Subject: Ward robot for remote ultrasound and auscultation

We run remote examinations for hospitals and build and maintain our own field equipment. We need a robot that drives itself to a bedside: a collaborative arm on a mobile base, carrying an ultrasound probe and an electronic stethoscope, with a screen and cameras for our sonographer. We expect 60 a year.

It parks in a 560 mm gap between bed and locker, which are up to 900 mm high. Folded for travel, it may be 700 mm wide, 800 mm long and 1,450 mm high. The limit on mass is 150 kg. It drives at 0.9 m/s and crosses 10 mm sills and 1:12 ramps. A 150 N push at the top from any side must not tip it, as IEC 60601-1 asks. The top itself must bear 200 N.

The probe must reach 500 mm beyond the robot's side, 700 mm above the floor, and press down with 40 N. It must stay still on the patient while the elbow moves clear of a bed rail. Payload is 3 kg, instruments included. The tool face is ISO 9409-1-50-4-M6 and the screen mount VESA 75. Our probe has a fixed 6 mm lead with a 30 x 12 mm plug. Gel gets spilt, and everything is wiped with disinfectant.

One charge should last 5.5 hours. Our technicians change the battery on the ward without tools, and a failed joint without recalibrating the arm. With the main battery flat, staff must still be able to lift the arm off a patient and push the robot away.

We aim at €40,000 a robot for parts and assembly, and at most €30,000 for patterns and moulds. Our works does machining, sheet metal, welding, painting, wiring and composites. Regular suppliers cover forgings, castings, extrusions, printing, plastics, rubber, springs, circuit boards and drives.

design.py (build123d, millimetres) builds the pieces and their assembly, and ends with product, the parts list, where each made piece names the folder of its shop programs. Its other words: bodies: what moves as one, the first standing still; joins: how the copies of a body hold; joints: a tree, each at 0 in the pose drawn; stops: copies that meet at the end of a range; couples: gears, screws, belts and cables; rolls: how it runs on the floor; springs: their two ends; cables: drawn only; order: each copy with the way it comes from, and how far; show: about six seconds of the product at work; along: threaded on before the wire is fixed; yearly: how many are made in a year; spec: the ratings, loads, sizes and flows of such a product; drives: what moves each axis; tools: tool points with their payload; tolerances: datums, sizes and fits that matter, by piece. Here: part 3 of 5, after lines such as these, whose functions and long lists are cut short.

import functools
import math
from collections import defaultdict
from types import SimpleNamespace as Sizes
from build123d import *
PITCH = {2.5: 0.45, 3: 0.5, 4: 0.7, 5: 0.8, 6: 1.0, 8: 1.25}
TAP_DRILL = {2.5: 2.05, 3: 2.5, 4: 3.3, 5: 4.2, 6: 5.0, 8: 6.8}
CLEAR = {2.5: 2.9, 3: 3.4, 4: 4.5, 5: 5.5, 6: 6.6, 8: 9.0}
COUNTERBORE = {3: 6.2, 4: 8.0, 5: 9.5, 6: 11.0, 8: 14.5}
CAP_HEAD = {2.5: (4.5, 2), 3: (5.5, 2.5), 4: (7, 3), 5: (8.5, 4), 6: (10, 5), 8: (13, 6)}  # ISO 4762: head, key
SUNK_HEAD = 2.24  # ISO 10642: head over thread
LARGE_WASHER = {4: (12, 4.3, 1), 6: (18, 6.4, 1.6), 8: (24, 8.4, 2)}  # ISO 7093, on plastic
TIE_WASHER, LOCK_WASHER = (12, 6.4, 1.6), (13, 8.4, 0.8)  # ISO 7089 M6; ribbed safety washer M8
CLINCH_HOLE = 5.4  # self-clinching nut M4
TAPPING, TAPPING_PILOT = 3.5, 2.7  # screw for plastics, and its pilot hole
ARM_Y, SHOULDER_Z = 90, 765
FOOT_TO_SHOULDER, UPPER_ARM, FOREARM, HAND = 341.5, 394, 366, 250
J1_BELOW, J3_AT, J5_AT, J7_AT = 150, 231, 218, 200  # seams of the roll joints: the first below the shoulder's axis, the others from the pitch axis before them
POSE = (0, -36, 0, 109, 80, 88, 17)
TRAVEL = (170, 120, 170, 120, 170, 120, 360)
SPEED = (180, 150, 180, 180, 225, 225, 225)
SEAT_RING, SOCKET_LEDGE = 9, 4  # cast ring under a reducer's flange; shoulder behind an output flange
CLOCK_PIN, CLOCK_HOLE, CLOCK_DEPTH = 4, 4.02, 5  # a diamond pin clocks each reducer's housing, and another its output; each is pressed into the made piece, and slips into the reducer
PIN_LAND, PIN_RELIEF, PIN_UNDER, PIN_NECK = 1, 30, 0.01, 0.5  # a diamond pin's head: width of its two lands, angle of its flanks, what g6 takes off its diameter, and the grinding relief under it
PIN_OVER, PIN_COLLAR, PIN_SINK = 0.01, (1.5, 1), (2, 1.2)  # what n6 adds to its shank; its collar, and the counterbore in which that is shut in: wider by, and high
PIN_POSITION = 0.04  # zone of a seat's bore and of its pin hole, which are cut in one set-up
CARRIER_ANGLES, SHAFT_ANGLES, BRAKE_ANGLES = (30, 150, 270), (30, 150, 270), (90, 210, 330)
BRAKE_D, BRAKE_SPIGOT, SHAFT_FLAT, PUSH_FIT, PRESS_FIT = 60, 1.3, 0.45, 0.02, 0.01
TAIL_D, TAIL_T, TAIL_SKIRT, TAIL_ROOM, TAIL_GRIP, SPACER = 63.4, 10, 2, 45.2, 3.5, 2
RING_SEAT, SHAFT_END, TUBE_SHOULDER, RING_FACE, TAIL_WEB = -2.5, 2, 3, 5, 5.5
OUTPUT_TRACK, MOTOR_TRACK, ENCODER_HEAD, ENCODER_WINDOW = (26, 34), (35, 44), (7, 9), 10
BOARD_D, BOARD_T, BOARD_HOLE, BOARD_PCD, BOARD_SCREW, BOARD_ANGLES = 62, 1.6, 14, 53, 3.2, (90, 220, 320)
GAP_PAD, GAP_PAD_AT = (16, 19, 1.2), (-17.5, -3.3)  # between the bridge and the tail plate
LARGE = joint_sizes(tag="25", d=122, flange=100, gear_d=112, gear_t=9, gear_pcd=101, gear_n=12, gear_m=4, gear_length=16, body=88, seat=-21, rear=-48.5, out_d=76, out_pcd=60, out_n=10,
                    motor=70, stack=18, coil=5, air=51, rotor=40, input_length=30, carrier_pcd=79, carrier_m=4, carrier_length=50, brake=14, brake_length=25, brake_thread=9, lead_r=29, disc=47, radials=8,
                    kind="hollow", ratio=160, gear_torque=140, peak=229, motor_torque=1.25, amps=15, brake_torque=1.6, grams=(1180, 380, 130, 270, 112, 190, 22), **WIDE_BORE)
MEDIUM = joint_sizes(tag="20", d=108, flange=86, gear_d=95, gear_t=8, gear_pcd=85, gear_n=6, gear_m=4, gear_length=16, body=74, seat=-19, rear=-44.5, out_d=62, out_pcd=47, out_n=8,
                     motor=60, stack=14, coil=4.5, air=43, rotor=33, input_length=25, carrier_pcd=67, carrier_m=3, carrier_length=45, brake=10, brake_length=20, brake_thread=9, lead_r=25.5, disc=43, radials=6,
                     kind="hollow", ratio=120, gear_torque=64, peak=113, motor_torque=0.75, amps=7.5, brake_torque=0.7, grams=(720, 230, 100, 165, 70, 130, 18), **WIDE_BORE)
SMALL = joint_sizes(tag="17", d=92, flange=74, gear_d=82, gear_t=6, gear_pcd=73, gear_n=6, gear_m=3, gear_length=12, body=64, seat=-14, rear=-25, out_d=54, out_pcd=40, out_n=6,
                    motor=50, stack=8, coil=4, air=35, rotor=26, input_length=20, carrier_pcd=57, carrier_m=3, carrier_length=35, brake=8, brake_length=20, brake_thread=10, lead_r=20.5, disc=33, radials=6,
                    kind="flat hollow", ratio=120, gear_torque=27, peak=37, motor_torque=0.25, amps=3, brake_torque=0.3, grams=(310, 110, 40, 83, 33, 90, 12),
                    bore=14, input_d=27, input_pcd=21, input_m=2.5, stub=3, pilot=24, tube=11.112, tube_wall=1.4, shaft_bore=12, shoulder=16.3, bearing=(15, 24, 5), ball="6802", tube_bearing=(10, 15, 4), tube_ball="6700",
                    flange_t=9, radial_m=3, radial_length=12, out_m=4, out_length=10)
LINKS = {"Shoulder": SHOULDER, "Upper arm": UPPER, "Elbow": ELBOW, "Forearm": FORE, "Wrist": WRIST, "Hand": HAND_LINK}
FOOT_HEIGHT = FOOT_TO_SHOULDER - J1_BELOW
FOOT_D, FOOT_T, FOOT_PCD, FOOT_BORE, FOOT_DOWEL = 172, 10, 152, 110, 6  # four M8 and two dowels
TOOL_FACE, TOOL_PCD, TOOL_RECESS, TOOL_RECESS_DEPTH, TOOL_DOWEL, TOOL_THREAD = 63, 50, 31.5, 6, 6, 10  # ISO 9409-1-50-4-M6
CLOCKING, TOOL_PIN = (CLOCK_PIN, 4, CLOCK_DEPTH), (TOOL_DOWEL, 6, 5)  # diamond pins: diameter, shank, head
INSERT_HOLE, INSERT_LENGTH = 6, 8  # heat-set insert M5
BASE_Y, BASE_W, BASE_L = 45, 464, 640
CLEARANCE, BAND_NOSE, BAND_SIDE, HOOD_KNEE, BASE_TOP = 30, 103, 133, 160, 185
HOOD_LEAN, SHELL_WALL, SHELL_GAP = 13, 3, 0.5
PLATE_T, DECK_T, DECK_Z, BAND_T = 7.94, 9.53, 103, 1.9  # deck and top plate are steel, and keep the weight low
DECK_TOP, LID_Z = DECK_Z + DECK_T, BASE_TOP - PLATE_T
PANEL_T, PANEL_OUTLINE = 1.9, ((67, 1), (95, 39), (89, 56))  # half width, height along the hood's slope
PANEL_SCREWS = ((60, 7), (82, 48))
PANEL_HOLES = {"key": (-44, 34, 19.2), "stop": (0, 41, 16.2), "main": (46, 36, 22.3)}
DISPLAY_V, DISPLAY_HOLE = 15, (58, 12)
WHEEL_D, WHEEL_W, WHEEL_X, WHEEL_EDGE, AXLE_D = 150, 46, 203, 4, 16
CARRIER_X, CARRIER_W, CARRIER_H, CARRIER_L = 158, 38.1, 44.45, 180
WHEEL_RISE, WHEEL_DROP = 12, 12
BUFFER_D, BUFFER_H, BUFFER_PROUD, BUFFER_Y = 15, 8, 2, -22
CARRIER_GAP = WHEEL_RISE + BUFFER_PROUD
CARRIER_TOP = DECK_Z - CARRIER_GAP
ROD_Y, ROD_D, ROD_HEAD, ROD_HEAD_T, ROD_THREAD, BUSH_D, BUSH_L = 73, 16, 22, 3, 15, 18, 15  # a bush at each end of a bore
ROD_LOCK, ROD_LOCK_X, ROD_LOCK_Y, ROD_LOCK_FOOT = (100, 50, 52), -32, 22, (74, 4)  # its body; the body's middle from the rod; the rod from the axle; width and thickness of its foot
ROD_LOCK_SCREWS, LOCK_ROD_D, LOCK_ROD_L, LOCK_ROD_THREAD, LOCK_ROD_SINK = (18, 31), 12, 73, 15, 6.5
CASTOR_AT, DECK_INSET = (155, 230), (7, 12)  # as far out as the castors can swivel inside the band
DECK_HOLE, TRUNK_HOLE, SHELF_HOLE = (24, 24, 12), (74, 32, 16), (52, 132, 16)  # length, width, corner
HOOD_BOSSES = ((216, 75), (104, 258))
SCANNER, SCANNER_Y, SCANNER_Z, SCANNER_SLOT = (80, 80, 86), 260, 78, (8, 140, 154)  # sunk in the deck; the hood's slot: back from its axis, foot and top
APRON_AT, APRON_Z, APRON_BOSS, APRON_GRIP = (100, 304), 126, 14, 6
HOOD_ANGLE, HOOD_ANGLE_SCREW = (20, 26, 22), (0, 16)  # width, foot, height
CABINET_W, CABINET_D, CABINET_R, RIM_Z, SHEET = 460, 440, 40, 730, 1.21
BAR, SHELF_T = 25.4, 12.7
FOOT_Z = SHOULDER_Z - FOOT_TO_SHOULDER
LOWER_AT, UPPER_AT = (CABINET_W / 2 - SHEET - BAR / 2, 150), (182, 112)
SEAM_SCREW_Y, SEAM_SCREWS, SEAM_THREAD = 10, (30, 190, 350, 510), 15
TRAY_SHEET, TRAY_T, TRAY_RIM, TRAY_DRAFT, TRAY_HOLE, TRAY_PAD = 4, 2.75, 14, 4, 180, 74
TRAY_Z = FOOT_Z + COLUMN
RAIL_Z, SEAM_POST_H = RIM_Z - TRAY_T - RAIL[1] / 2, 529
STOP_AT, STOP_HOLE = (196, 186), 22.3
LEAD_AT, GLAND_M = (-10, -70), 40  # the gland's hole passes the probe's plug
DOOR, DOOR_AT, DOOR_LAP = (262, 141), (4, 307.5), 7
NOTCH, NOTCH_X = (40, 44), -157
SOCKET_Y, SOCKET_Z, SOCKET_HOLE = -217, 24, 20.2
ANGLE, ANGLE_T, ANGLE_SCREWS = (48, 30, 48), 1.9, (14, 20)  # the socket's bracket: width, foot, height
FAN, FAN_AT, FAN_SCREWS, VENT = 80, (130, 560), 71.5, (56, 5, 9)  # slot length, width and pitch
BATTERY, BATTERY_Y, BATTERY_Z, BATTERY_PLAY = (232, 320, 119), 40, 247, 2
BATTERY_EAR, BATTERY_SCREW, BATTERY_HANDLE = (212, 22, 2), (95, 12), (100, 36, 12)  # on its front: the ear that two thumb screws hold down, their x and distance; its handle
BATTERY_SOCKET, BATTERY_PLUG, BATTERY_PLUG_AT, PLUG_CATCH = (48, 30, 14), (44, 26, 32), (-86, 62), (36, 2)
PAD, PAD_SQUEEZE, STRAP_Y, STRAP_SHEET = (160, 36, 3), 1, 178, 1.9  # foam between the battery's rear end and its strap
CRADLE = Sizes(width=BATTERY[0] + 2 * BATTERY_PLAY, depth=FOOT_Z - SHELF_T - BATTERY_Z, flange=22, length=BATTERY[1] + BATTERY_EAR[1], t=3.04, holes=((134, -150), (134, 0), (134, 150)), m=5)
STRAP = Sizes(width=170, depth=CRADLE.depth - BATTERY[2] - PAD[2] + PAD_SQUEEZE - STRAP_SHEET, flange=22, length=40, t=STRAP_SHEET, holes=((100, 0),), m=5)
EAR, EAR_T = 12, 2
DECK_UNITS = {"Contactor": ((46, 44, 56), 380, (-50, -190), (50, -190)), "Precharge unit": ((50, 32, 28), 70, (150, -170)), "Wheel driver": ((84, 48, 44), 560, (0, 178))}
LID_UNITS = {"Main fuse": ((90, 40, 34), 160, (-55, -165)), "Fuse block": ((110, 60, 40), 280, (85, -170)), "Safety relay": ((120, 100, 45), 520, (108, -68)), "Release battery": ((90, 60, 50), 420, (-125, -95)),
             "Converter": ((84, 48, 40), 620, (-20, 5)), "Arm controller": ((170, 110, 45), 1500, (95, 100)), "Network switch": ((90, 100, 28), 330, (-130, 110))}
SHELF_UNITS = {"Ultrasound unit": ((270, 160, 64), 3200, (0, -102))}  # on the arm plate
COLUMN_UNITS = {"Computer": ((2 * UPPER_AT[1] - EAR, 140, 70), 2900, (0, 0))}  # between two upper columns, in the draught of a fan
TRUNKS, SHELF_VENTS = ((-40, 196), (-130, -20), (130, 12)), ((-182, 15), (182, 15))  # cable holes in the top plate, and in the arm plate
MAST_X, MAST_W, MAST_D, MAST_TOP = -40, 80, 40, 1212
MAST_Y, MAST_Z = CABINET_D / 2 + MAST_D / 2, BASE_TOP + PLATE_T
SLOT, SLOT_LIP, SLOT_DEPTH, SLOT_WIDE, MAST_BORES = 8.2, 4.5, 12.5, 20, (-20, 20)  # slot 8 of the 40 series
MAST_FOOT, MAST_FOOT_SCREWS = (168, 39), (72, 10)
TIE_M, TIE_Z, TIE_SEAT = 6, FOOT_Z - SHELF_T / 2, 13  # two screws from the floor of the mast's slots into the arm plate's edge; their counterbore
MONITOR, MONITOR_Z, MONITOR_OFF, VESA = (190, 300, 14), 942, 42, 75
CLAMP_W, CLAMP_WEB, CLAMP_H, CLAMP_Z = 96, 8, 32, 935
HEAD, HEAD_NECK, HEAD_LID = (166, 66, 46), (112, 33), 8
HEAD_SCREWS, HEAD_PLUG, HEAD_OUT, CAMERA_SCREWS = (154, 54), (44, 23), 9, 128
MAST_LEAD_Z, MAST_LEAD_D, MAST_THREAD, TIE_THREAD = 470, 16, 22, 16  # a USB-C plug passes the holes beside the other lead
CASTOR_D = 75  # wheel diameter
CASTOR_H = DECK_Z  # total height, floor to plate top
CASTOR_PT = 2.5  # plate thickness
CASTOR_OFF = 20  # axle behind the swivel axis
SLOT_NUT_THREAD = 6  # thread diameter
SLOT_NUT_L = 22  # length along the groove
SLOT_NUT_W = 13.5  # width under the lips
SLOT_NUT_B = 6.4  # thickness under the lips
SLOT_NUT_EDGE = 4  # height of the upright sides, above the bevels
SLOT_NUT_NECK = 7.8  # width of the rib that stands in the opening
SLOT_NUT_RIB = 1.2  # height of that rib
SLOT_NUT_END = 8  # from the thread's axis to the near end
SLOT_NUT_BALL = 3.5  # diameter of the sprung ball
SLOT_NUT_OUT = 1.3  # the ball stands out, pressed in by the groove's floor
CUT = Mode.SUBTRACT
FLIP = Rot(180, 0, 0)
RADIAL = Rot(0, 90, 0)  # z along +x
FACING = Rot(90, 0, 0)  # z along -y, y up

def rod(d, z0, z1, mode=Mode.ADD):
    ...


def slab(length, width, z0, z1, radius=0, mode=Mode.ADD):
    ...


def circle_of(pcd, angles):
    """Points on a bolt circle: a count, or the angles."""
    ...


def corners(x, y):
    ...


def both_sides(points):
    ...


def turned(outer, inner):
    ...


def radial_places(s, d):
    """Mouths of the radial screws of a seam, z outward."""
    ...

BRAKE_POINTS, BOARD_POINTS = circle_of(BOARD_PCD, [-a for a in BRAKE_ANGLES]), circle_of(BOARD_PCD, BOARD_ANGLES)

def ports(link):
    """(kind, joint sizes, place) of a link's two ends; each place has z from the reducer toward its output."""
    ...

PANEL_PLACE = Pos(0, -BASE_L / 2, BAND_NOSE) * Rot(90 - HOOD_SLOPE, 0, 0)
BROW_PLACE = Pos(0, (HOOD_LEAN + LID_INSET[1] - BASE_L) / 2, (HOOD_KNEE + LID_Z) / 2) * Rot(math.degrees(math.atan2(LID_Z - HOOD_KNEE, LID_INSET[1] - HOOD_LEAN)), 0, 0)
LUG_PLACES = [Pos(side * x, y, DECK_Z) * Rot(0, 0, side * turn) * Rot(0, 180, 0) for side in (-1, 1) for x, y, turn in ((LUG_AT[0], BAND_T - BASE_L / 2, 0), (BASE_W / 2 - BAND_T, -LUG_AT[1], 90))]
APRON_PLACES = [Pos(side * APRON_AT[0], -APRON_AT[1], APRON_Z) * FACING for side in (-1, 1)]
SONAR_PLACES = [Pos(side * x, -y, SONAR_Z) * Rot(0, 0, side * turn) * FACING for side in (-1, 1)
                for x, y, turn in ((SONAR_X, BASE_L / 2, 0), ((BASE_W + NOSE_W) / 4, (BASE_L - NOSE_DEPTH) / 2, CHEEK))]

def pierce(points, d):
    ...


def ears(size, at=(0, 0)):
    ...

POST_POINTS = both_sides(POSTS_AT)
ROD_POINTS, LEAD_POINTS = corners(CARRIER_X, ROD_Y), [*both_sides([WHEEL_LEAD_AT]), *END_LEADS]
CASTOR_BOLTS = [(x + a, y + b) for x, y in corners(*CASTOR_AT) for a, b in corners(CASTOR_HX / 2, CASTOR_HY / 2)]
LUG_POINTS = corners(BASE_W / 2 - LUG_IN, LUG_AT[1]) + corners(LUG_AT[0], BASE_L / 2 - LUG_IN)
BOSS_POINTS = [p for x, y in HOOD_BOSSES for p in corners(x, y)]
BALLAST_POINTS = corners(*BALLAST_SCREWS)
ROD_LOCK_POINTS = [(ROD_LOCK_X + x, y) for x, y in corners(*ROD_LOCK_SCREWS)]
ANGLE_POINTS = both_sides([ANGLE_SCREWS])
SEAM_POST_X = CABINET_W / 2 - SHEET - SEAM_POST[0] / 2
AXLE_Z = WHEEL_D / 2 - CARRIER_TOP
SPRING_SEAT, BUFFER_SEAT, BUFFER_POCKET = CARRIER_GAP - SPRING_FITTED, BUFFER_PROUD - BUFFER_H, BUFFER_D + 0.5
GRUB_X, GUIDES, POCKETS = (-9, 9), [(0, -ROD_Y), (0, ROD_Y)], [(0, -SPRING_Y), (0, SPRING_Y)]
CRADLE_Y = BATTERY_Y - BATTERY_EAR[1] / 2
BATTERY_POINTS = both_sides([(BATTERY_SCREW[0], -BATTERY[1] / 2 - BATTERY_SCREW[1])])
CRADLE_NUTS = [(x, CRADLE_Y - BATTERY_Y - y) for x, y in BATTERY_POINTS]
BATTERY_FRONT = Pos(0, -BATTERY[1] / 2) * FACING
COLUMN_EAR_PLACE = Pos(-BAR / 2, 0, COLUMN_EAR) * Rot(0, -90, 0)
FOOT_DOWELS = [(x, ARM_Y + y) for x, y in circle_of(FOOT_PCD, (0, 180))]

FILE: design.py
def make_fan():
    with BuildPart() as fan:
        slab(FAN, FAN, 0, 25, 5)
        rod(FAN - 4, 0, 25, CUT)
        rod(32, 2, 25)
        with PolarLocations(FAN / 4 + 6, 4, 45):
            slab(FAN / 2 - 14, 3, 22, 25)
        with PolarLocations(25, 7):
            with Locations(Pos(0, 0, 11) * Rot(40, 0, 0)):
                Box(22, 18, 1.2)
        with Locations(*corners(FAN_SCREWS / 2, FAN_SCREWS / 2)):
            rod(4, 0, 25, CUT)
    return fan.part


# ================================================================ mast
def mast_section():
    """Outline and voids of the 40 x 80 section with six slots 8, as points."""
    x, y, c = MAST_W / 2, MAST_D / 2, 2
    slot = [(-SLOT / 2, 0), (-SLOT / 2, SLOT_LIP), (-SLOT_WIDE / 2, SLOT_LIP), (-SLOT_WIDE / 2, 7.5), (-5, SLOT_DEPTH)]
    slot += [(-a, b) for a, b in slot[::-1]]
    half = [(c - x, -y), *((at + a, b - y) for at in MAST_BORES for a, b in slot), (x - c, -y), (x, c - y), *((x - b, a) for a, b in slot), (x, y - c)]
    void = [(7, -16), (7, -11.5), (12.5, -6), (12.5, 6), (7, 11.5), (7, 16)]
    rounds = [(at, 0, TAP_DRILL[8]) for at in MAST_BORES] + [(a, b, 4.5) for a, b in corners(x - 5, y - 5)]
    return half + [(-a, -b) for a, b in half], void + [(-a, -b) for a, b in void], rounds


MAST_LENGTH = MAST_TOP - MAST_Z
MAST_LEADS = [(-1, MAST_LEAD_Z - MAST_Z), (1, MONITOR_Z - MAST_Z)]


def make_mast():
    outline, void, rounds = mast_section()
    with BuildPart() as mast:
        with BuildSketch():
            Polygon(*outline, align=None)
            Polygon(*void, align=None, mode=CUT)
            for x, y, d in rounds:
                pierce([(x, y)], d)
        extrude(amount=MAST_LENGTH)
        with Locations(*[(x, 0) for x in MAST_BORES]):
            rod(8, 0, MAST_THREAD, CUT)
            rod(8, MAST_LENGTH - MAST_THREAD, MAST_LENGTH, CUT)
        with Locations(*[Pos(0, 0, z) * Rot(-90 * side, 0, 0) for side, z in MAST_LEADS]):
            rod(MAST_LEAD_D, 0, MAST_D, CUT)
        with Locations(*[Pos(x, 0, TIE_Z - MAST_Z) * FACING for x in MAST_BORES]):
            rod(CLEAR[TIE_M] + 0.4, -MAST_D, MAST_D, CUT)
            rod(TIE_SEAT, -MAST_D, SLOT_DEPTH - MAST_D / 2, CUT)
    return mast.part


def mast_foot_face():
    with BuildSketch(mode=Mode.PRIVATE) as face:
        RectangleRounded(*MAST_FOOT, 4)
        pierce(corners(*MAST_FOOT_SCREWS), CLEAR[6])
    return face.sketch


def make_mast_foot():
    with BuildPart() as foot:
        extrude(mast_foot_face(), amount=PLATE_T)
        with Locations(*[Pos(x, 0) * FLIP for x in MAST_BORES]):
            CounterSinkHole(CLEAR[8] / 2, SUNK_HEAD * 4, PLATE_T, 90)
    return foot.part


def make_slot_nut_nut():
    low = SLOT_NUT_W / 2 - (SLOT_NUT_B - SLOT_NUT_EDGE)  # half the width of the underside, between 45 degree bevels
    with BuildPart() as nut:
        with BuildSketch(Plane.YZ.offset(-SLOT_NUT_END)):
            with BuildLine():
                Polyline((-SLOT_NUT_W / 2, 0), (-SLOT_NUT_W / 2, -SLOT_NUT_EDGE), (-low, -SLOT_NUT_B), (low, -SLOT_NUT_B), (SLOT_NUT_W / 2, -SLOT_NUT_EDGE), (SLOT_NUT_W / 2, 0),
                         (SLOT_NUT_NECK / 2, 0), (SLOT_NUT_NECK / 2, SLOT_NUT_RIB), (-SLOT_NUT_NECK / 2, SLOT_NUT_RIB), (-SLOT_NUT_NECK / 2, 0), close=True)
            make_face()
        extrude(amount=SLOT_NUT_L)
        with Locations((SLOT_NUT_L - SLOT_NUT_END - SLOT_NUT_BALL / 2 - 0.6, 0, SLOT_NUT_BALL / 2 - SLOT_NUT_B - SLOT_NUT_OUT)):
            Sphere(SLOT_NUT_BALL / 2)  # the sprung ball, which presses on the groove's floor
        Cylinder(SLOT_NUT_THREAD / 2, 4 * SLOT_NUT_B, mode=Mode.SUBTRACT)
    return nut.part


def make_monitor_clamp():
    """Slides down the mast; its back is VESA 75."""
    back, rise = MAST_D / 2 + MONITOR_OFF, MONITOR_Z - CLAMP_Z
    with BuildPart() as clamp:
        with Locations((0, 1)):
            slab(CLAMP_W, MAST_D + 2 * CLAMP_WEB + 2, -CLAMP_H / 2, CLAMP_H / 2, 6)
        with Locations(Pos(0, back, rise) * FACING):
            slab(VESA + 25, VESA + 15, 0, MONITOR_OFF - 0.5, 10)
            slab(VESA - 17, VESA + 5, 0, MONITOR_OFF - 10, 6, CUT)
            slab(VESA + 15, VESA - 17, 0, MONITOR_OFF - 10, 6, CUT)
            rod(MAST_LEAD_D + 10, 0, MONITOR_OFF, CUT)
            with Locations(*corners(VESA / 2, VESA / 2)):
                rod(CLEAR[4], 0, 6, CUT)
                rod(COUNTERBORE[4] + 1, 6, MONITOR_OFF, CUT)
        with Locations((0, MAST_D / 2)):  # way for the cable and its bush
            slab(MAST_LEAD_D + 10, 10, -VESA, rise, mode=CUT)
        with Locations((0, 0.25)):
            slab(MAST_W + 0.8, MAST_D + 0.5, -CLAMP_H, CLAMP_H, mode=CUT)
        with Locations(*[Pos(x, 0) * FACING for x in MAST_BORES]):
            rod(CLEAR[6], 0, MAST_D, CUT)
    return clamp.part


def make_monitor():
    """z = 0 is its back."""
    with BuildPart() as monitor:
        slab(*MONITOR[:2], -MONITOR[2], 0, 5)
        slab(MONITOR[0] - 16, MONITOR[1] - 20, -MONITOR[2], 1 - MONITOR[2], mode=CUT)
        with Locations(*corners(VESA / 2, VESA / 2)):
            rod(4, -8, 0, CUT)
    return monitor.part


HEAD_TOP = HEAD_NECK[1] + HEAD[2]
HEAD_POINTS = [(x, HEAD_OUT + y) for x, y in corners(HEAD_SCREWS[0] / 2, HEAD_SCREWS[1] / 2)]
CAMERA_Y = HEAD_OUT + HEAD[1] / 2 - 19


def make_head():
    """Stands on the mast's end; the camera looks toward +y."""
    neck = HEAD_NECK[1]
    with BuildPart() as head:
        slab(HEAD_NECK[0], MAST_D + 8, 0, neck, 6)
        with Locations((0, HEAD_OUT)):
            slab(*HEAD[:2], neck, HEAD_TOP, 7)
            slab(HEAD[0] - 2 * SHELL_WALL, HEAD[1] - 2 * SHELL_WALL, neck + 4, HEAD_TOP, 4, CUT)
        slab(HEAD_NECK[0] - 8, MAST_D, 8, neck + 4, 3, CUT)
        with Locations(*HEAD_POINTS):
            rod(9, neck, HEAD_TOP)
            rod(TAPPING_PILOT, HEAD_TOP - 12, HEAD_TOP, CUT)
        with Locations(*[(x, 0) for x in MAST_BORES]):
            rod(CLEAR[8], 0, 8, CUT)
        slab(14, 26, 0, 8, 4, CUT)
        with Locations(*both_sides([(CAMERA_SCREWS / 2, CAMERA_Y)])):
            rod(CLEAR[4], neck, neck + 4, CUT)
        with Locations(Pos(0, HEAD_OUT + HEAD[1] / 2, neck + 20) * FACING):
            slab(128, 24, 0, SHELL_WALL, 8, CUT)
        with Locations(Pos(HEAD_PLUG[0], -MAST_D / 2 - 4, HEAD_PLUG[1]) * FACING):
            rod(12.4, -4, 0, CUT)
    return head.part


def make_head_lid():
    with BuildPart() as lid:
        with Locations((0, HEAD_OUT)):
            slab(HEAD[0] + 8, HEAD[1] + 8, 0, HEAD_LID, 10)
            fillet(lid.edges().group_by(Axis.Z)[-1], 3)
            slab(HEAD[0] - 26, HEAD[1] - 8, 0, HEAD_LID - SHELL_WALL, 4, CUT)
        with Locations(*HEAD_POINTS):
            rod(3.9, 0, HEAD_LID, CUT)
            rod(7.6, 4, HEAD_LID, CUT)
    return lid.part


def make_depth_camera():
    with BuildPart() as camera:
        slab(140, 30, 0, 32, 4)
        with Locations(*both_sides([(CAMERA_SCREWS / 2, 0)])):
            rod(4, 0, 8, CUT)
        with Locations(*[Pos(x, 15, 16) * FACING for x in (-46, -14, 14, 46)]):
            rod(14, 0, 1, CUT)
    return camera.part


def make_cable_bush():
    with BuildPart() as bush:
        turned([(MAST_LEAD_D + 8, 2), (MAST_LEAD_D + 8, 0), (MAST_LEAD_D + 0.4, 0), (MAST_LEAD_D + 0.4, -4.5), (MAST_LEAD_D - 0.6, -5.5)], [(MAST_LEAD_D - 2.4, 2), (MAST_LEAD_D - 2.4, -5.5)])
    return bush.part


def make_hole_plug():
    with BuildPart() as plug:
        turned([(10, 3), (17, 1.5), (17, 0), (12, 0), (12, -4.3), (13.2, -4.3), (11, -7)], [(0, 3), (0, 0), (10, 0), (10, -7)])
    return plug.part


# ================================================================ fasteners
def key_socket(across, z0, z1):
    with Locations((0, 0, z0)):
        add(Solid.extrude(Face(Wire.make_polygon([(x, y, 0) for x, y in circle_of(across / math.cos(math.pi / 6), 6)])), (0, 0, z1 - z0)), mode=CUT)


def make_screw(standard, m, length):
    """z = 0 is the face that bears on the work; a countersunk or set screw's top."""
    tip = [(m, PITCH.get(m, 1) * 0.6 - length), (m - PITCH.get(m, 1) * 1.2, -length)]
    head, key = CAP_HEAD.get(m, (6.6, 2.5))
    top, profile = {"ISO4762": (m, [(head - 0.2 * m, m), (head, 0.9 * m), (head, 0), (m, 0)]),
                    "ISO7380": (0.55 * m, [(0.8 * m, 0.55 * m), (1.4 * m, 0.38 * m), (1.75 * m, 0.2 * m), (1.75 * m, 0), (m, 0)]),
                    "ISO10642": (0, [(SUNK_HEAD * m, 0), (m, (1 - SUNK_HEAD) * m / 2)]),
                    "ISO4026": (0, [(m, 0)]),
                    "TAPPING": (2.6, [(4.2, 2.6), (head, 1.4), (head, 0), (m, 0)]),
                    "THUMB": (9, [(14, 9), (16, 8), (16, 4), (9, 3), (9, 0), (m, 0)])}[standard]
    with BuildPart() as screw:
        turned(profile + tip, [(0, top), (0, -length)])
        if standard != "THUMB":
            key_socket(key if standard == "ISO4762" else 0.55 * m, top - 0.45 * m, top)
    return screw.part


def make_nut():
    with BuildPart() as nut:
        with BuildSketch():
            RegularPolygon(3.5, 6, major_radius=False, rotation=30)
            Circle(2, mode=CUT)
        extrude(amount=3.2)
    return nut.part


def make_clinch_nut():
    with BuildPart() as nut:
        turned([(7.9, 2), (7.9, 0), (CLINCH_HOLE, 0), (CLINCH_HOLE, -0.9)], [(4, 2), (4, -0.9)])
    return nut.part


def make_insert():
    with BuildPart() as insert:
        rod(INSERT_HOLE, -INSERT_LENGTH, 0)
        rod(5, -INSERT_LENGTH, 0, CUT)
    return insert.part


def make_dowel(d, length):
    with BuildPart() as pin:
        rod(d, 0, length)
        chamfer(pin.edges().filter_by(GeomType.CIRCLE), 0.5)
    return pin.part


def make_diamond_pin(d, shank, head):
    """z = 0 is the face that it is pressed into. Its head bears only on two lands, along y, and gives way along x, toward the pilot."""
    slope, across = math.tan(math.radians(PIN_RELIEF)), d - PIN_UNDER
    tip = math.sqrt(across**2 - PIN_LAND**2) / 2 + PIN_LAND / 2 / slope
    with BuildPart() as pin:
        with BuildSketch():
            Polygon((0, -tip), (tip * slope, 0), (0, tip), (-tip * slope, 0), align=None)
        extrude(amount=head)
        add(Pos(0, 0, PIN_NECK) * make_dowel(across, head - PIN_NECK), mode=Mode.INTERSECT)
        rod(d - 1.5, -PIN_SINK[1], PIN_NECK)
        rod(d + PIN_COLLAR[0], -PIN_SINK[1], PIN_COLLAR[1] - PIN_SINK[1])
        add(Pos(0, 0, -PIN_SINK[1] - shank) * make_dowel(d + PIN_OVER, shank + PIN_COLLAR[1]))
    return pin.part


# ================================================================ where each copy goes, what moves with it, and the order of assembly
PIECES, PLACES, BODIES = {}, defaultdict(list), defaultdict(list, base=[])
JOINS, JOINTS, COUPLES, DRIVES, STOPS, SPRINGS, ORDER = [], [], [], [], [], [], []
WHITE, BLACK, PALE = "#f4f2ef paint", "#1b1b1c paint", "#dedad2 paint"
CAST, BAR_ALLOY, STEEL_SHEET = "aluminium A356", "aluminium 6061-T6", "steel DC01"
X, Y, Z = Vector(1, 0, 0), Vector(0, 1, 0), Vector(0, 0, 1)


def point(place, x=0.0, y=0.0, z=0.0):
    return (place * Pos(x, y, z)).position


def axis(place):
    return point(place, z=1) - place.position


def listed(vector):
    return [round(v, 5) for v in vector]


def threads(places, m, depth, male=False, pitch=None):
    """Threads that run from each place down its z."""
    return [{"male": male, "d": m, "pitch": pitch or PITCH[m], "from": listed(p.position), "to": listed(point(p, z=-depth))} for p in places]


def made(name, material, finish, **words):
    PIECES[name] = {"folder": name.lower().replace(" ", "_"), "material": material, "finish": finish, **words}


def bought(name, sold_as, finish, grams, material="steel", **words):
    PIECES[name] = {"bought": sold_as, "finish": finish, "material": material, "grams": grams, **words}


def put(name, body, *places):
    """Sets copies of a piece, and gives their names."""
    first = len(PLACES[name]) + 1
    PLACES[name] += places
    names = [f"{name}-{first + k}" for k in range(len(places))]
    BODIES[body] += names
    return names


def step(names, way, travel=60):
    return {"put": names, "from": listed(way), "travel": travel}


def group(name, steps, way, travel):
    return [{"group": name, "steps": steps}, step([f"@{name}"], way, travel)]


def join(first, second, how):
    JOINS.extend([a, second[0], how] for a in first)


def screws(standard, m, length, body, places, sunk=4):
    """Steps that drive screws along their own axes; sunk: how deep they lie. Those in the arm and the running gear take thread-locker."""
    kind = {"ISO4762": "Cap screw", "ISO7380": "Button screw", "ISO10642": "Countersunk screw", "ISO4026": "Set screw", "TAPPING": "Tapping screw"}[standard]
    size = f"{m}x{length}" if standard == "TAPPING" else f"M{m}x{length}"
    PIECES[f"{kind} {size}"] = {"bought": f"{standard} {size}", "finish": "zinc steel"}
    ways = defaultdict(list)
    for name, place in zip(put(f"{kind} {size}", body, *places), places):
        ways[tuple(listed(axis(place)))].append(name)
    return [step(names, way, length + sunk) for way, names in ways.items()]

def screws_on_washers(standard, m, length, places, body="base", sunk=4):
    """With a large washer under each head."""
    d, bore, t = LARGE_WASHER[m]
    bought(f"Large washer M{m}", f"large washer ISO 7093 M{m}, {bore} x {d} x {t}", "zinc steel", round(0.0054 * d * d * t, 1))
    return [step(put(f"Large washer M{m}", body, *places), axis(places[0]), 40), *screws(standard, m, length, body, [place * Pos(0, 0, t) for place in places], sunk)]


def edge_guards(name, size, places, into):
    bought(name, f"self-adhesive edge guard for a hole of {size[0]} x {size[1]}", "black plastic", round((size[0] + size[1]) / 25), "PVC")
    guards = put(name, "base", *places)
    join(guards, into, "glue")
    return step(guards, axis(places[0]), 20)


def on(place, points, z=0.0, turn=Location()):
    return [place * Pos(x, y, z) * turn for x, y in points]


def hinge(name, parent, child, place, **words):
    JOINTS.append({"name": name, "type": "hinge", "on": parent, "moves": child, "at": listed(place.position), "axis": listed(axis(place)), **words})


def panel_unit(name, body, place, thread, panel):
    """A switch from the front of its panel, and its nut from behind."""
    pitch = 1 if thread < 25 else 1.5
    PIECES[name]["threads"] = threads([Location()], thread, 12, True, pitch)
    bought(f"Panel nut M{thread}", f"panel nut M{thread}x{pitch}", "nickel", 5 if thread < 25 else 18, "brass", threads=threads([Location()], thread, 4, False, pitch))
    return [step(put(name, body, place), axis(place), 45), step(put(f"Panel nut M{thread}", body, place * Pos(0, 0, -panel)), -axis(place), 45)]


def units(table, floor, turn=Location()):
    steps = []
    for name, (size, grams, *spots) in table.items():
        bought(name, UNIT_NAMES[name], "dark grey paint", grams, "aluminium")
        places = on(floor, spots, 0, turn)
        steps += [step(put(name, "base", *places), axis(places[0]), 80), *screws("ISO4762", 4, 8, "base", [ear for place in places for ear in on(place, ears(size), EAR_T)])]
    return steps


UNIT_NAMES = {"Main fuse": "two-way fuse holder 80 V DC with a minus stud: 40 A main fuse, 20 A charging fuse with blocking diode",
              "Fuse block": "twelve-way branch fuse block 80 V DC, three rails with their returns, fuses 1 to 10 A",
              "Contactor": "DC contactor 80 V 60 A with mirror contact, coil 24 V 3 W with suppressor", "Precharge unit": "precharge relay 80 V, coil 24 V, with a 33 ohm 25 W resistor",
              "Safety relay": "configurable two-channel safety controller 24 V 5 W, with contactor feedback, twelve input pairs, speed and arm position monitor, and reset input",
              "Release battery": "backup battery 24 V 2 Ah with charger, protection board, thermistor and remote on-off input, output fused 7.5 A",
              "Converter": "DC-DC converter 36 to 72 V in, 24 V 6 A and 12 V 15 A out",
              "Wheel driver": "two-axis servo driver 48 V 2 x 15 A with safe stop, encoder inputs, brake and delayed parking outputs, brake release input and braking clamp",
              "Computer": "fanless vision and navigation computer 12 V 60 W with inertial sensor and wireless",
              "Arm controller": "real-time motion controller 24 V 15 W with CAN FD, I/O, a 24 V rescue supply input, and a 15 A fused 48 V output with braking clamp",
              "Network switch": "five-port network switch 12 V 4 W", "Ultrasound unit": "ultrasound front end 12 V 35 W"}

# ---------------------------------------------------------------- base
BASE = Pos(0, BASE_Y)
DECK, LID, SHELF = BASE * Pos(0, 0, DECK_TOP), Pos(0, 0, BASE_TOP), Pos(0, 0, FOOT_Z)
ENDS = (BASE, BASE * Rot(0, 0, 180))
made("Deck", "mild steel S235", BLACK)
deck = put("Deck", "base", BASE * Pos(0, 0, DECK_Z))
ORDER += [{"put": deck}, edge_guards("Deck guard", DECK_HOLE, on(DECK, LEAD_POINTS), deck)]
made("Ballast plate", "mild steel S235", BLACK)
ORDER += [*(step([name], -Z) for name in put("Ballast plate", "base", *[BASE * Pos(0, 0, DECK_Z - k * PLATE_T) for k in (1, 2)])),
          *screws("ISO4762", 8, 25, "base", on(BASE, BALLAST_POINTS, DECK_Z - 2 * PLATE_T, FLIP))]

CASTOR = "swivel castor with a short trail, top plate 77 x 67, 75 x 25 polyurethane, 75 kg"
bought("Castor plate", CASTOR, "zinc steel", 153)
bought("Castor fork", CASTOR, "zinc steel", 194)
bought("Castor wheel", CASTOR, "dark grey plastic", 87, "rubber")
WHEELS = []
for k, place in enumerate(on(BASE, corners(*CASTOR_AT), DECK_Z), 1):
    trailing = place * Rot(0, 0, 90)
    wheel = put("Castor wheel", f"castor wheel {k}", trailing)
    ORDER.append(step(put("Castor plate", "base", place) + put("Castor fork", f"castor fork {k}", trailing) + wheel, -Z))
    hinge(f"castor swivel {k}", "base", f"castor fork {k}", place)
    hinge(f"castor roll {k}", f"castor fork {k}", f"castor wheel {k}", trailing * Pos(-CASTOR_OFF, 0, CASTOR_D / 2 - CASTOR_H) * FACING)
    WHEELS.append([f"castor roll {k}", wheel[0]])
bought("Lock washer M8", "ribbed safety washer M8, 8.4 x 13 x 0.8", "zinc steel", 0.5)
ORDER += [step(put("Lock washer M8", "base", *on(BASE, CASTOR_BOLTS, DECK_Z - CASTOR_PT, FLIP)), -Z, 5),
          *screws("ISO7380", 8, 12, "base", on(BASE, CASTOR_BOLTS, DECK_Z - CASTOR_PT - LOCK_WASHER[2], FLIP))]

HUB_MOTOR = "planetary hub servo motor 150 mm, 48 V 200 W, 14 N m, with safety encoder and 24 V 10 N m brake"
made("Wheel carrier", "mild steel S235", "zinc steel")
made("Guide rod", "stainless steel 303", "stainless steel")
made("Wheel spring", "spring steel", "blackened steel")
bought("Guide bush", f"wrapped bush {ROD_D} x {BUSH_D} x {BUSH_L}, PTFE lined", "bronze", 6)
bought("Hub motor", HUB_MOTOR, "aluminium", 2400, "aluminium")
bought("Drive wheel", HUB_MOTOR, "black rubber", 1500, "rubber")
ROD_LOCK_NAME = "spring-applied rod lock for a 12 mm rod, holds 1200 N both ways, released by 24 V 8 W, with monitor switch"
bought("Rod lock", ROD_LOCK_NAME, "blackened steel", 1050)
bought("Lock rod", ROD_LOCK_NAME, "chrome", 60, threads=threads([FLIP], 6, LOCK_ROD_THREAD))
bought("Wheel buffer", f"polyurethane buffer {BUFFER_D} x {BUFFER_H}, 90 Shore A", "#c8862c rubber", 2, "rubber")
for side, end in zip(("right", "left"), ENDS):
    body, top, centre = f"{side} carrier", end * Pos(CARRIER_X, 0, CARRIER_TOP), end * Pos(WHEEL_X, 0, WHEEL_D / 2) * RADIAL
    carrier, low, high = put("Wheel carrier", body, top), *(put("Guide bush", body, *on(top, GUIDES, z)) for z in (0.5 - CARRIER_H, -0.5 - BUSH_L))
    axle, wheel, buffer = put("Hub motor", body, centre), put("Drive wheel", f"{side} wheel", centre), put("Wheel buffer", body, top * Pos(0, BUFFER_Y, BUFFER_SEAT))
    rods, springs = put("Guide rod", "base", *on(top, GUIDES, CARRIER_GAP)), put("Wheel spring", "base", *on(top, POCKETS, SPRING_SEAT))
    lock_rod = top * Pos(0, ROD_LOCK_Y)
    lock_foot = lock_rod * Pos(0, 0, CARRIER_GAP + DECK_T)
    rod_lock = put("Rod lock", "base", lock_foot) + put("Lock rod", body, lock_rod)
    join(low + high, carrier, "press")  # sold oversize for an H7 bore, and drawn as fitted
    join(buffer, carrier, "glue")
    ORDER += group(f"{side} drive", [{"put": carrier}, step(low, -Z), step(high, Z), step(buffer, Z, 10), step(axle + wheel, axis(centre)),
                                     *screws("ISO4026", 8, 20, body, on(top, [(x, 0) for x in GRUB_X], AXLE_Z - AXLE_D / 2 + 1.5 - 20, FLIP)), step(rods, -Z, 75), step(springs, Z)], -Z, 80)
    # The lock is screwed down last, when its rod has lined it up with the guides.
    ORDER += [*screws("ISO4762", 8, 20, "base", on(top, GUIDES, CARRIER_GAP + DECK_T)), step(rod_lock, Z, 80), *screws("ISO4762", 6, 50, body, [lock_rod * Pos(0, 0, LOCK_ROD_SINK - CARRIER_H) * FLIP], 8),
              *screws("ISO4762", 5, 12, "base", on(lock_foot, ROD_LOCK_POINTS, ROD_LOCK_FOOT[1]))]
    JOINTS.append({"name": f"{side} suspension", "type": "slide", "on": "base", "moves": body, "at": listed(top.position), "axis": [0, 0, 1], "range": [-WHEEL_DROP, WHEEL_RISE], "holds_by": rod_lock})
    STOPS += [{"joint": f"{side} suspension", "at": WHEEL_RISE, "between": buffer + deck}, {"joint": f"{side} suspension", "at": -WHEEL_DROP, "between": [carrier[0], rods[0]]}]
    SPRINGS += [{"copy": name, "from": ["base", listed(point(top, x, y, CARRIER_GAP))], "to": [body, listed(point(top, x, y, SPRING_SEAT))]} for name, (x, y) in zip(springs, POCKETS)]
    hinge(f"{side} wheel", body, f"{side} wheel", centre)
    DRIVES.append({"joint": f"{side} wheel", "by": axle + wheel, "rated": 14, "peak": 30, "speed": 700, "brake": True})
    WHEELS.append([f"{side} wheel", wheel[0]])
ORDER += units(DECK_UNITS, DECK)

made("Hood bracket", STEEL_SHEET, BLACK)
PIECES["Clinch nut M4"], APRON = {"bought": "CLINCH M4"}, [ENDS[1] * place for place in APRON_PLACES]
for k, place in enumerate(APRON, 1):
    foot = place * FACING.inverse() * Pos(0, 0, DECK_TOP - APRON_Z)
    angle, nut = put("Hood bracket", "base", foot), put("Clinch nut M4", "base", place * Pos(0, 0, -ANGLE_T) * FLIP)
    join(nut, angle, "press")  # clinched: the sheet flows into its groove
    ORDER += [*group(f"hood bracket {k}", [{"put": angle}, step(nut, -Y, 10)], Z, 30), *screws("ISO4762", 4, 8, "base", on(foot, [HOOD_ANGLE_SCREW], ANGLE_T))]
bought("Laser scanner", "safety laser scanner 80 x 80 x 86 with bracket, 24 V 4 W, 3 m protective field in two switched widths, two OSSD outputs", "black plastic", 600, "PC")
ORDER += [step(put("Laser scanner", "base", DECK * Pos(0, SCANNER_Y)), Z), *screws("ISO4762", 4, 8, "base", on(DECK, ears(SCANNER, (0, SCANNER_Y)), EAR_T))]

made("Band", STEEL_SHEET, PALE)
made("Band lug", STEEL_SHEET, PALE)
bought("Sonar", "snap-in ultrasonic sensor 14 mm, 24 V, RS-485", "black plastic", 8, "ABS")
bought("Bumper", "safety edge 20 x 26, two-channel, bent to shape, self-adhesive", "black rubber", 330, "rubber")
for k, end in enumerate(ENDS, 1):
    outward = point(end, y=-1) - end.position
    band, bumper = put("Band", "base", end), put("Bumper", "base", end * Pos(0, 0, CLEARANCE))
    sonars = put("Sonar", "base", *[end * place for place in SONAR_PLACES])
    lugs = put("Band lug", "base", *[end * place for place in LUG_PLACES])
    join(lugs, band, "weld")  # spot welds
    join(sonars, band, "snap")
    join(bumper, band, "glue")
    ORDER += group(f"band {k}", [{"put": band}, step(lugs, -Z, 70), *(step([name], axis(end * place), 20) for name, place in zip(sonars, SONAR_PLACES)), step(bumper, outward, 260)], outward, 330)
ORDER += screws("ISO4762", 4, 8, "base", on(BASE, LUG_POINTS, DECK_Z - ANGLE_T, FLIP))

made("Post", BAR_ALLOY, "aluminium")
made("Panel hood", "PA12", BLACK)
made("Scanner hood", "PA12", BLACK)
made("Control panel", "aluminium 5052-H32", PALE)
bought("Key switch", "panel key switch 19 mm, reset and mode, 24 V 2 A", "black plastic", 40, "PA6")
bought("Base stop", "emergency stop button 16 mm, 28 mm head, twist release, 3 NC", "#a01822 plastic", 25, "PA6")
bought("Main switch", "rotary on-off switch 22 mm, 24 V 2 A, for the pack's remote input", "black plastic", 45, "PA6")
bought("Display", "battery gauge display 48 V 0.3 W", "#58e6a0 plastic", 15, "PC")
bought("Lamp strip", "self-adhesive LED status strip 24 V 2 W", "#8c8488 plastic", 12, "PC")
bought("Rear camera", "snap-in wide-angle camera 16 mm, USB 5 V 1 W", "black plastic", 10, "ABS")
PANEL = BASE * PANEL_PLACE * Pos(0, 0, PANEL_T)
BROW = BASE * BROW_PLACE
hood, panel = put("Panel hood", "base", ENDS[0]), put("Control panel", "base", BASE * PANEL_PLACE)
display, strip = put("Display", "base", PANEL * Pos(0, DISPLAY_V)), put("Lamp strip", "base", BROW)
join(display, panel, "snap")
join(strip, hood, "glue")
lens = put("Rear camera", "base", BROW)
join(lens, hood, "snap")
controls = [s for name, (u, v, d) in zip(("Key switch", "Base stop", "Main switch"), PANEL_HOLES.values()) for s in panel_unit(name, "base", PANEL * Pos(u, v), int(d), PANEL_T)]
ORDER.append(step(put("Post", "base", *on(DECK, POST_POINTS)), Z))
# The hoods slide in under the top plate; with one drawn off, the units on the deck are reached. The fuses and the battery lie behind the door.
HOODS = [step(put("Scanner hood", "base", ENDS[1]), Y, 330), *screws("ISO7380", 4, 10, "base", [place * Pos(0, 0, APRON_GRIP) for place in APRON], 8), step(hood, -Y, 330), step(strip, axis(BROW), 20), step(lens, axis(BROW), 20),
         *group("panel", [{"put": panel}, *controls, step(display, axis(PANEL), 20)], axis(PANEL), 50), *screws("TAPPING", TAPPING, 9.5, "base", on(PANEL, both_sides(PANEL_SCREWS)))]

# ---------------------------------------------------------------- cabinet frame
made("Top plate", "mild steel S235", BLACK)
made("Column", BAR_ALLOY, "aluminium")
made("Seam post", BAR_ALLOY, "aluminium")
made("Arm plate", BAR_ALLOY, "aluminium")
made("Battery cradle", "aluminium 5052-H32", "aluminium")
made("Battery strap", STEEL_SHEET, "zinc steel")
made("Socket bracket", STEEL_SHEET, BLACK)
bought("Charging socket", "circular panel socket 20 mm, 60 V 20 A, with two power pins and two pilot pins", "nickel", 30, "zinc")
PIECES["Dowel 6x16"] = {"bought": "ISO2338 6x16"}
BEHIND = both_sides(HOOD_BOSSES[1:])  # screws that go in after the far shell has slid over their holes


def columns(floor, at):
    return put("Column", "base", *[floor * Pos(x, y) * Rot(0, 0, 180 * (x < 0)) for x, y in corners(*at)])


lid = put("Top plate", "base", Pos(0, 0, LID_Z))
ORDER += group("top plate", [{"put": lid}, edge_guards("Trunk guard", TRUNK_HOLE, on(LID, TRUNKS, -PLATE_T, FLIP), lid), step(columns(LID, LOWER_AT), Z),
                             *screws("ISO10642", 8, 20, "base", on(LID, corners(*LOWER_AT), -PLATE_T, FLIP)),
                             step(put("Seam post", "base", *[LID * Rot(0, 0, turn) * Pos(SEAM_POST_X, 0) for turn in (0, 180)]), Z),
                             *screws("ISO10642", 4, 20, "base", on(LID, corners(SEAM_POST_X, SEAM_SCREW_Y), -PLATE_T, FLIP))], Z, 60)
ORDER += [*screws("ISO10642", 8, 85, "base", on(BASE, POST_POINTS, BASE_TOP)), *HOODS, *screws("TAPPING", TAPPING, 16, "base", on(BASE, [p for p in BOSS_POINTS if p not in BEHIND], BASE_TOP)), *units(LID_UNITS, LID)]
SOCKET = LID * Pos(NOTCH_X, SOCKET_Y)
ORDER += [step(put("Socket bracket", "base", SOCKET), Z), *screws("ISO4762", 4, 8, "base", on(SOCKET, ANGLE_POINTS, ANGLE_T)),
          *panel_unit("Charging socket", "base", SOCKET * Pos(0, 0, SOCKET_Z) * FACING, 20, ANGLE_T)]
shelf, dowels = put("Arm plate", "base", SHELF * Pos(0, 0, -SHELF_T)), put("Dowel 6x16", "base", *on(SHELF, FOOT_DOWELS, -9))
join(dowels, shelf, "press")
bought("Battery", "slide-in lithium iron phosphate pack 51.2 V 34 Ah, 60 A, with handle, protection board, thermistor, remote on-off input and touch-proof socket", "#2b4a7a paint", 15800)
bought("Battery plug", "latching battery plug 60 V 60 A with two signal contacts, touch-proof", "black plastic", 60, "PA6")
bought("Battery pad", f"self-adhesive foam pad {PAD[0]} x {PAD[1]} x {PAD[2]} with a low-friction skin", "black rubber", 3, "foam")
bought("Battery screw", "knurled thumb screw M4x8", "black plastic", 4, threads=threads([Location()], 4, 8, True))
CRADLE_PLACE, STRAP_PLACE = (SHELF * Pos(DOOR_AT[0], y, -SHELF_T) * FLIP for y in (CRADLE_Y, STRAP_Y))
cradle, cradle_nuts = put("Battery cradle", "base", CRADLE_PLACE), put("Clinch nut M4", "base", *on(CRADLE_PLACE, CRADLE_NUTS, CRADLE.depth + CRADLE.t))
strap, pad = put("Battery strap", "base", STRAP_PLACE), put("Battery pad", "base", STRAP_PLACE * Pos(0, 0, STRAP.depth + STRAP.t))
join(cradle_nuts, cradle, "press")  # clinched
join(pad, strap, "glue")
ORDER += group("arm plate", [{"put": shelf}, edge_guards("Shelf guard", SHELF_HOLE, on(SHELF, SHELF_VENTS, -SHELF_T, FLIP), shelf), step(dowels, Z), step(columns(SHELF, UPPER_AT), Z),
                             *screws("ISO4762", 8, 25, "base", on(SHELF, corners(*UPPER_AT), -SHELF_T, FLIP)),
                             step(strap, -Z), *screws("ISO4762", STRAP.m, 12, "base", on(STRAP_PLACE, both_sides(STRAP.holes), STRAP.t)), step(pad, -Z, 10),
                             *group("cradle", [{"put": cradle}, step(cradle_nuts, -Z, 10)], -Z, 80), *screws("ISO4762", CRADLE.m, 12, "base", on(CRADLE_PLACE, both_sides(CRADLE.holes), CRADLE.t))], Z, 480)
ORDER += screws("ISO4762", 8, 25, "base", on(SHELF, corners(*LOWER_AT))) + units(SHELF_UNITS, SHELF)
ORDER += units(COLUMN_UNITS, SHELF * Pos(UPPER_AT[0], 0) * COLUMN_EAR_PLACE, Rot(0, 0, 90))
# To change the battery: open the door, pull the plug and lay it aside, undo two thumb screws, and draw the pack out by its handle.
PACK = Pos(DOOR_AT[0], BATTERY_Y, BATTERY_Z)
PACK_PLUG = PACK * BATTERY_FRONT * Pos(*BATTERY_PLUG_AT, BATTERY_SOCKET[2])
battery, battery_plug = put("Battery", "base", PACK), put("Battery plug", "base", PACK_PLUG)
join(battery_plug, battery, "snap")
ORDER += [step(battery, -Y, 350), step(put("Battery screw", "base", *on(PACK, BATTERY_POINTS, BATTERY_EAR[2])), Z, 10), step(battery_plug, -Y, 20)]

# ---------------------------------------------------------------- arm
made("Drive board", "FR4", "green")
bought("Encoder head", "dual magnetic encoder read head 3.3 V, for two rings, BiSS-C", "black plastic", 1, "PA6")
bought("Spacer", f"spacer ring 3.2 x 6 x {SPACER}, brass", "brass", 0.4, "brass")
bought("Gap pad", "self-adhesive thermal gap pad 16 x 19 x 1.2, 3 W/mK, insulating", "grey rubber", 1, "silicone")
bought("Bus plug", "keyed in-line plug and socket, two poles 15 A and a CAN pair, in a self-adhesive clip", "black plastic", 6, "PA6")
for d, shank, head in (CLOCKING, TOOL_PIN):
    bought(f"Diamond pin {d}", f"hardened diamond locating pin with collar, press-fit shank {d} n6 x {shank}, relieved head {d} g6 x {head}", "bright steel", round(0.006 * d * d * (shank + head), 1))
for s in (LARGE, MEDIUM, SMALL):
    gear = f"strain wave reducer, {s.kind} unit {s.tag} with crossed roller bearing, lip seals and torque sensor, {s.ratio} to 1, {s.gear_torque} N m, bore {s.bore}"
    motor, brake = f"frameless torque motor {s.motor} x {s.stack}, 48 V {s.amps} A, {s.motor_torque} N m", f"spring-applied hollow brake {s.brake_torque} N m, 24 V 6 W, {BRAKE_D} x {s.brake}"
    bought(f"Reducer housing {s.tag}", gear, "grey steel", s.grams[0], threads=threads(on(Location(), circle_of(s.carrier_pcd, CARRIER_ANGLES), s.rear, FLIP), s.carrier_m, 9))
    bought(f"Reducer output {s.tag}", gear, "bright steel", s.grams[1], threads=threads(on(Location(), s.out_points), s.out_m, 8))
    bought(f"Wave generator {s.tag}", gear, "bright steel", s.grams[2], threads=threads(on(Location(), circle_of(s.input_pcd, SHAFT_ANGLES), s.input, FLIP), s.input_m, 8))
    bought(f"Stator {s.tag}", motor, "copper", s.grams[3])
    bought(f"Rotor {s.tag}", motor, "nickel", s.grams[4])
    bought(f"Brake {s.tag}", brake, "zinc steel", s.grams[5])
    bought(f"Brake disc {s.tag}", brake, "blackened steel", s.grams[6])
    bought(f"Motor encoder ring {s.tag}", f"magnetic encoder ring {MOTOR_TRACK[1]} on a hub, bore {s.ring_bore}, absolute 17 bit", "blackened steel", 30)
    bought(f"Output encoder ring {s.tag}", f"magnetic encoder ring {OUTPUT_TRACK[1]}, bore {s.tube_bearing[0]}, absolute 19 bit", "blackened steel", 11)
    made(f"Output flange {s.tag}", "aluminium 7075-T6", "aluminium")
    made(f"Motor shaft {s.tag}", "stainless steel 303", "stainless steel")
    made(f"Motor carrier {s.tag}", BAR_ALLOY, "aluminium")
    made(f"Cable tube {s.tag}", "stainless steel 304", "stainless steel")
    made(f"Seam ring {s.tag}", "rubber NBR", "black rubber")
    made(f"Tube hub {s.pilot}", BAR_ALLOY, "aluminium")
    made(f"Tail plate {s.tube_bearing[1]}", BAR_ALLOY, "aluminium")
    PIECES.update({f"{ring} ring {ball}": {"bought": f"BEARING {ball}"} for ball in (s.ball, s.tube_ball) for ring in ("Inner", "Outer")})


def clocking_pin(kind, s, place):
    """The place of the pin in a seat, a web or an output flange: its head looks at the reducer, its x along the radius."""
    return place * (Pos(*s.seat_pin, s.seat) if kind == "seat" else Pos(*s.out_pin) * Rot(0, 0, 90) * FLIP)


def pin_position(s, place):
    """The drawing's bands for a seat's bore and pin hole."""
    holes = (((0, 0), s.body), (s.seat_pin, CLOCK_PIN))
    return {"datums": [listed(point(place, 0, s.body / 2 + 1, s.seat)), listed(point(place, 0, s.body / 2, s.seat - SEAT_RING / 2))],
            "features": [{"at": listed(point(place, *at, s.seat - CLOCK_DEPTH / 2)), "d": d, "size": "H7", "position": PIN_POSITION} for at, d in holes]}


def pinned(name, piece, body, d, places, way, travel):
    """A piece takes its diamond pins on the bench, backed by the press's anvil, and is fitted with them: no press force goes through a bearing."""
    pins = put(f"Diamond pin {d}", body, *places)
    join(pins, piece, "press")
    return group(f"pinned {name}", [{"put": piece}, *(step([pin], axis(place), 40) for pin, place in zip(pins, places))], way, travel)


def joint_module(k, s, housed, seat, carried, socket):
    """The module of joint k, between the seat of one link and the socket or web of the next. Gives the steps that build it in, and those that close its seam."""
    rotor, out, tail, turning = f"J{k} rotor", axis(seat), seat * Pos(0, 0, s.behind) * FLIP, socket * Pos(0, 0, s.behind) * FLIP
    housing, output, generator = put(f"Reducer housing {s.tag}", housed, seat), put(f"Reducer output {s.tag}", carried, socket), put(f"Wave generator {s.tag}", rotor, seat)
    shaft, magnets, disc = (put(f"{name} {s.tag}", rotor, seat) for name in ("Motor shaft", "Rotor", "Brake disc"))
    carrier, stator, brake = (put(f"{name} {s.tag}", housed, seat) for name in ("Motor carrier", "Stator", "Brake"))
    inner, outer = (put(f"{name} ring {s.ball}", body, seat * Pos(0, 0, s.floor - s.bearing[2])) for name, body in (("Inner", rotor), ("Outer", housed)))
    hub, tube, band = put(f"Tube hub {s.pilot}", carried, socket), put(f"Cable tube {s.tag}", carried, socket), put(f"Seam ring {s.tag}", carried, socket)
    motor_ring, output_ring = put(f"Motor encoder ring {s.tag}", rotor, tail), put(f"Output encoder ring {s.tag}", carried, turning)
    tube_inner, tube_outer = (put(f"{name} ring {s.tube_ball}", body, tail * Pos(0, 0, TAIL_WEB)) for name, body in (("Inner", carried), ("Outer", housed)))
    tail_plate, pad = put(f"Tail plate {s.tube_bearing[1]}", housed, tail), put("Gap pad", housed, tail * Pos(*GAP_PAD_AT, TAIL_T))
    board, head = (put(name, housed, tail * Pos(0, 0, TAIL_T + SPACER)) for name in ("Drive board", "Encoder head"))
    # Both bearings' outer rings float in their housings. The encoder rings slide up to their shoulders and take a demountable retaining compound, so brake and bearings can be changed.
    for first, second, how in ((magnets + motor_ring, shaft, "glue"), (stator, carrier, "glue"), (hub + output_ring, tube, "glue"), (hub, output, "glue"), (inner, shaft, "press"), (tube_inner, tube, "press"),
                               (pad, tail_plate, "glue"), (head, board, "solder")):
        join(first, second, how)
    # On the bench the encoders' zero is set against the reducer's two pin holes and stored on the board, so that a module can be changed without mastering the arm.
    module = [{"put": housing + output + generator},
              *group(f"J{k} shaft", [{"put": shaft}, step(magnets, -out)], -out, 20),
              *screws("ISO4762", s.input_m, s.input_length, rotor, on(seat, circle_of(s.input_pcd, SHAFT_ANGLES), s.rotor_end, FLIP)),
              step(outer + inner, -out, 35), *group(f"J{k} carrier", [{"put": carrier}, step(stator, out)], -out, 70),
              *screws("ISO4762", s.carrier_m, s.carrier_length, housed, on(seat, circle_of(s.carrier_pcd, CARRIER_ANGLES), s.back, FLIP)),
              step(brake + disc, -out, 25), step(motor_ring, -out, 10),
              *group(f"J{k} tube", [{"put": hub}, step(tube, -out, 20)], out, 130), step(output_ring, -out, 10), step(tube_outer + tube_inner, -out, 10),
              step(tail_plate, -out, 15), *screws("ISO4762", 3, s.brake_length, housed, on(tail, BRAKE_POINTS, TAIL_GRIP), 8),
              step(pad + put("Spacer", housed, *on(tail, BOARD_POINTS, TAIL_T)), -out, 10), *group(f"J{k} board", [{"put": board}, step(head, out, 10)], -out, 10),
              *screws("ISO4762", 3, 12, housed, on(tail, BOARD_POINTS, TAIL_T + SPACER + BOARD_T))]
    fit = [*group(f"J{k} module", module, out, 130), *screws("ISO4762", s.gear_m, s.gear_length, housed, on(seat, circle_of(s.gear_pcd, s.gear_n), s.seat + s.gear_t), 50)]
    close = screws("ISO4762", s.out_m, s.out_length, carried, on(socket, s.out_points, s.flange_t / 2), 50)
    if k % 2:  # a roll joint has no cover to reach through: its flange goes on first, and is screwed from the side
        fit += [*pinned(f"J{k} flange", put(f"Output flange {s.tag}", carried, socket), carried, CLOCK_PIN, [clocking_pin("flange", s, socket)], out, 15), *close]
        close = screws("ISO10642", s.radial_m, s.radial_length, carried, [socket * place for place in radial_places(s, s.groove)])
    close.append({"put": band, "in_place": "opened"})  # it is stretched over its link beforehand, and rolled into its groove now
    hinge(rotor, housed, rotor, seat)
    COUPLES.append({"follows": rotor, "drive": f"J{k}", "ratio": -s.ratio, "between": generator + output, "unit": True})
    DRIVES.append({"joint": f"J{k}", "by": stator + magnets, "rated": s.rated, "peak": s.peak, "speed": SPEED[k - 1], "brake": True})
    return fit, close, band


CHAIN = ["base", "shoulder", "upper arm", "elbow", "forearm", "wrist", "hand", "flange"]
FRAMES = [Pos(0, ARM_Y, SHOULDER_Z)]
for k, (angle, along) in enumerate(zip(POSE, (0, 0, UPPER_ARM, 0, FOREARM, 0, J7_AT))):
    FRAMES.append(FRAMES[-1] * Pos(0, 0, along) * (Rot(0, angle, 0) if k % 2 else Rot(0, 0, angle)))
    hinge(f"J{k + 1}", CHAIN[k], CHAIN[k + 1], FRAMES[-1] * Rot(-90 * (k % 2), 0, 0), range=[-TRAVEL[k] - angle, TRAVEL[k] - angle])
FOOT = SHELF * Pos(0, ARM_Y)
LINK_PLACES = {name: frame * FLIP if k % 2 else frame for k, (name, frame) in enumerate(zip(LINKS, FRAMES[1:]))}
# Each link's ends, the one toward the foot first.
LINK_ENDS = [[None, ("seat", LARGE, FOOT * Pos(0, 0, FOOT_HEIGHT))],
             *([(kind, s, LINK_PLACES[name] * place) for kind, s, place in ports(link)][::-1 if k % 2 else 1] for k, (name, link) in enumerate(LINKS.items())),
             [("socket", SMALL, FRAMES[7]), None]]

made("Foot", CAST, WHITE)
made("Tool flange", BAR_ALLOY, "aluminium")
made("Tray", "ABS", "#efe8d2 plastic")
bought("Deck stop", "emergency stop button 22 mm, 42 mm head, twist release, 3 NC", "#c0202c plastic", 60, "PA6")
made("Tray collar", "rubber EPDM", "light grey rubber")
made("Rim rail", "aluminium 5052-H32", "aluminium")
bought("Cable gland", "split cable gland M40 with a slit two-hole insert, 2 x 6 mm, IP67", "light grey plastic", 40, "PA6")
bought("Sealing washer M8", "stainless washer with a bonded EPDM seal, 8.4 x 24 x 2", "stainless steel", 5)
for name in LINKS:
    made(name, CAST, WHITE)
    made(f"{name} cover", "PA12", WHITE)
HOUSINGS = [put("Foot", "base", FOOT), *(put(name, body, LINK_PLACES[name]) for name, body in zip(LINKS, CHAIN[1:])), put("Tool flange", "flange", FRAMES[7])]
FLANGE = FRAMES[7] * Pos(0, 0, HAND - J7_AT)


def fit_housing(k, way, travel):
    """The foot, a link or the tool flange, with the pins of its seats and webs, or with the tool's."""
    if k == len(HOUSINGS) - 1:
        return pinned("tool flange", HOUSINGS[k], CHAIN[k], TOOL_DOWEL, [FLANGE * Pos(0, TOOL_PCD / 2) * Rot(0, 0, 90)], way, travel)
    return pinned(CHAIN[k] if k else "foot", HOUSINGS[k], CHAIN[k], CLOCK_PIN, [clocking_pin(*end) for end in LINK_ENDS[k] if end and end[0] != "socket"], way, travel)


ORDER += [*fit_housing(0, Z, 20), *screws("ISO4762", 8, 20, "base", on(FOOT, circle_of(FOOT_PCD, 4), FOOT_T))]
TRAY, TRAY_FLOOR = Pos(0, 0, RIM_Z), Pos(0, 0, TRAY_Z + TRAY_T)
GLAND = TRAY_FLOOR * Pos(*LEAD_AT)
SEATS = []
for k in range(1, 8):
    (kind, s, near), (_, _, far) = LINK_ENDS[k - 1][1], LINK_ENDS[k][0]
    if kind == "seat":
        fit, close, band = joint_module(k, s, CHAIN[k - 1], near, CHAIN[k], far)
        ORDER += fit
        if k == 1:
            tray, collar, rail = put("Tray", "base", TRAY), put("Tray collar", "base", Pos(0, ARM_Y) * TRAY_FLOOR), put("Rim rail", "base", Pos(0, 0, RAIL_Z))
            join(collar + rail, tray, "glue")  # bedded in sealant; the collar is centred on the shoulder's neck before it sets
            ORDER += group("tray", [{"put": tray}, step(rail, -Z, 90), step(collar, Z, 90), *panel_unit("Deck stop", "base", TRAY * Pos(*STOP_AT), 22, TRAY_T), *panel_unit("Cable gland", "base", GLAND, GLAND_M, TRAY_T)], Z, 60)
            ORDER += [step(put("Sealing washer M8", "base", *on(TRAY_FLOOR, corners(*UPPER_AT))), Z, 40), *screws("ISO7380", 8, 16, "base", on(TRAY_FLOOR, corners(*UPPER_AT), LARGE_WASHER[8][2]))]
        ORDER += [*fit_housing(k, axis(near), 60), *close]
    else:  # the wrist's pitch module lies in the hand, and its output holds on to the wrist
        fit, close, band = joint_module(k, s, CHAIN[k], far, CHAIN[k - 1], near)
        bench, _ = fit_housing(k, -axis(far), 60)
        ORDER += group("hand", bench["steps"] + fit, -axis(far), 60) + close
    join(band, HOUSINGS[k if kind == "seat" else k - 1], "press")  # held by its own stretch, and drawn at its free size
    SEATS.append((s, *((near, CHAIN[k - 1], far, CHAIN[k]) if kind == "seat" else (far, CHAIN[k], near, CHAIN[k - 1]))))
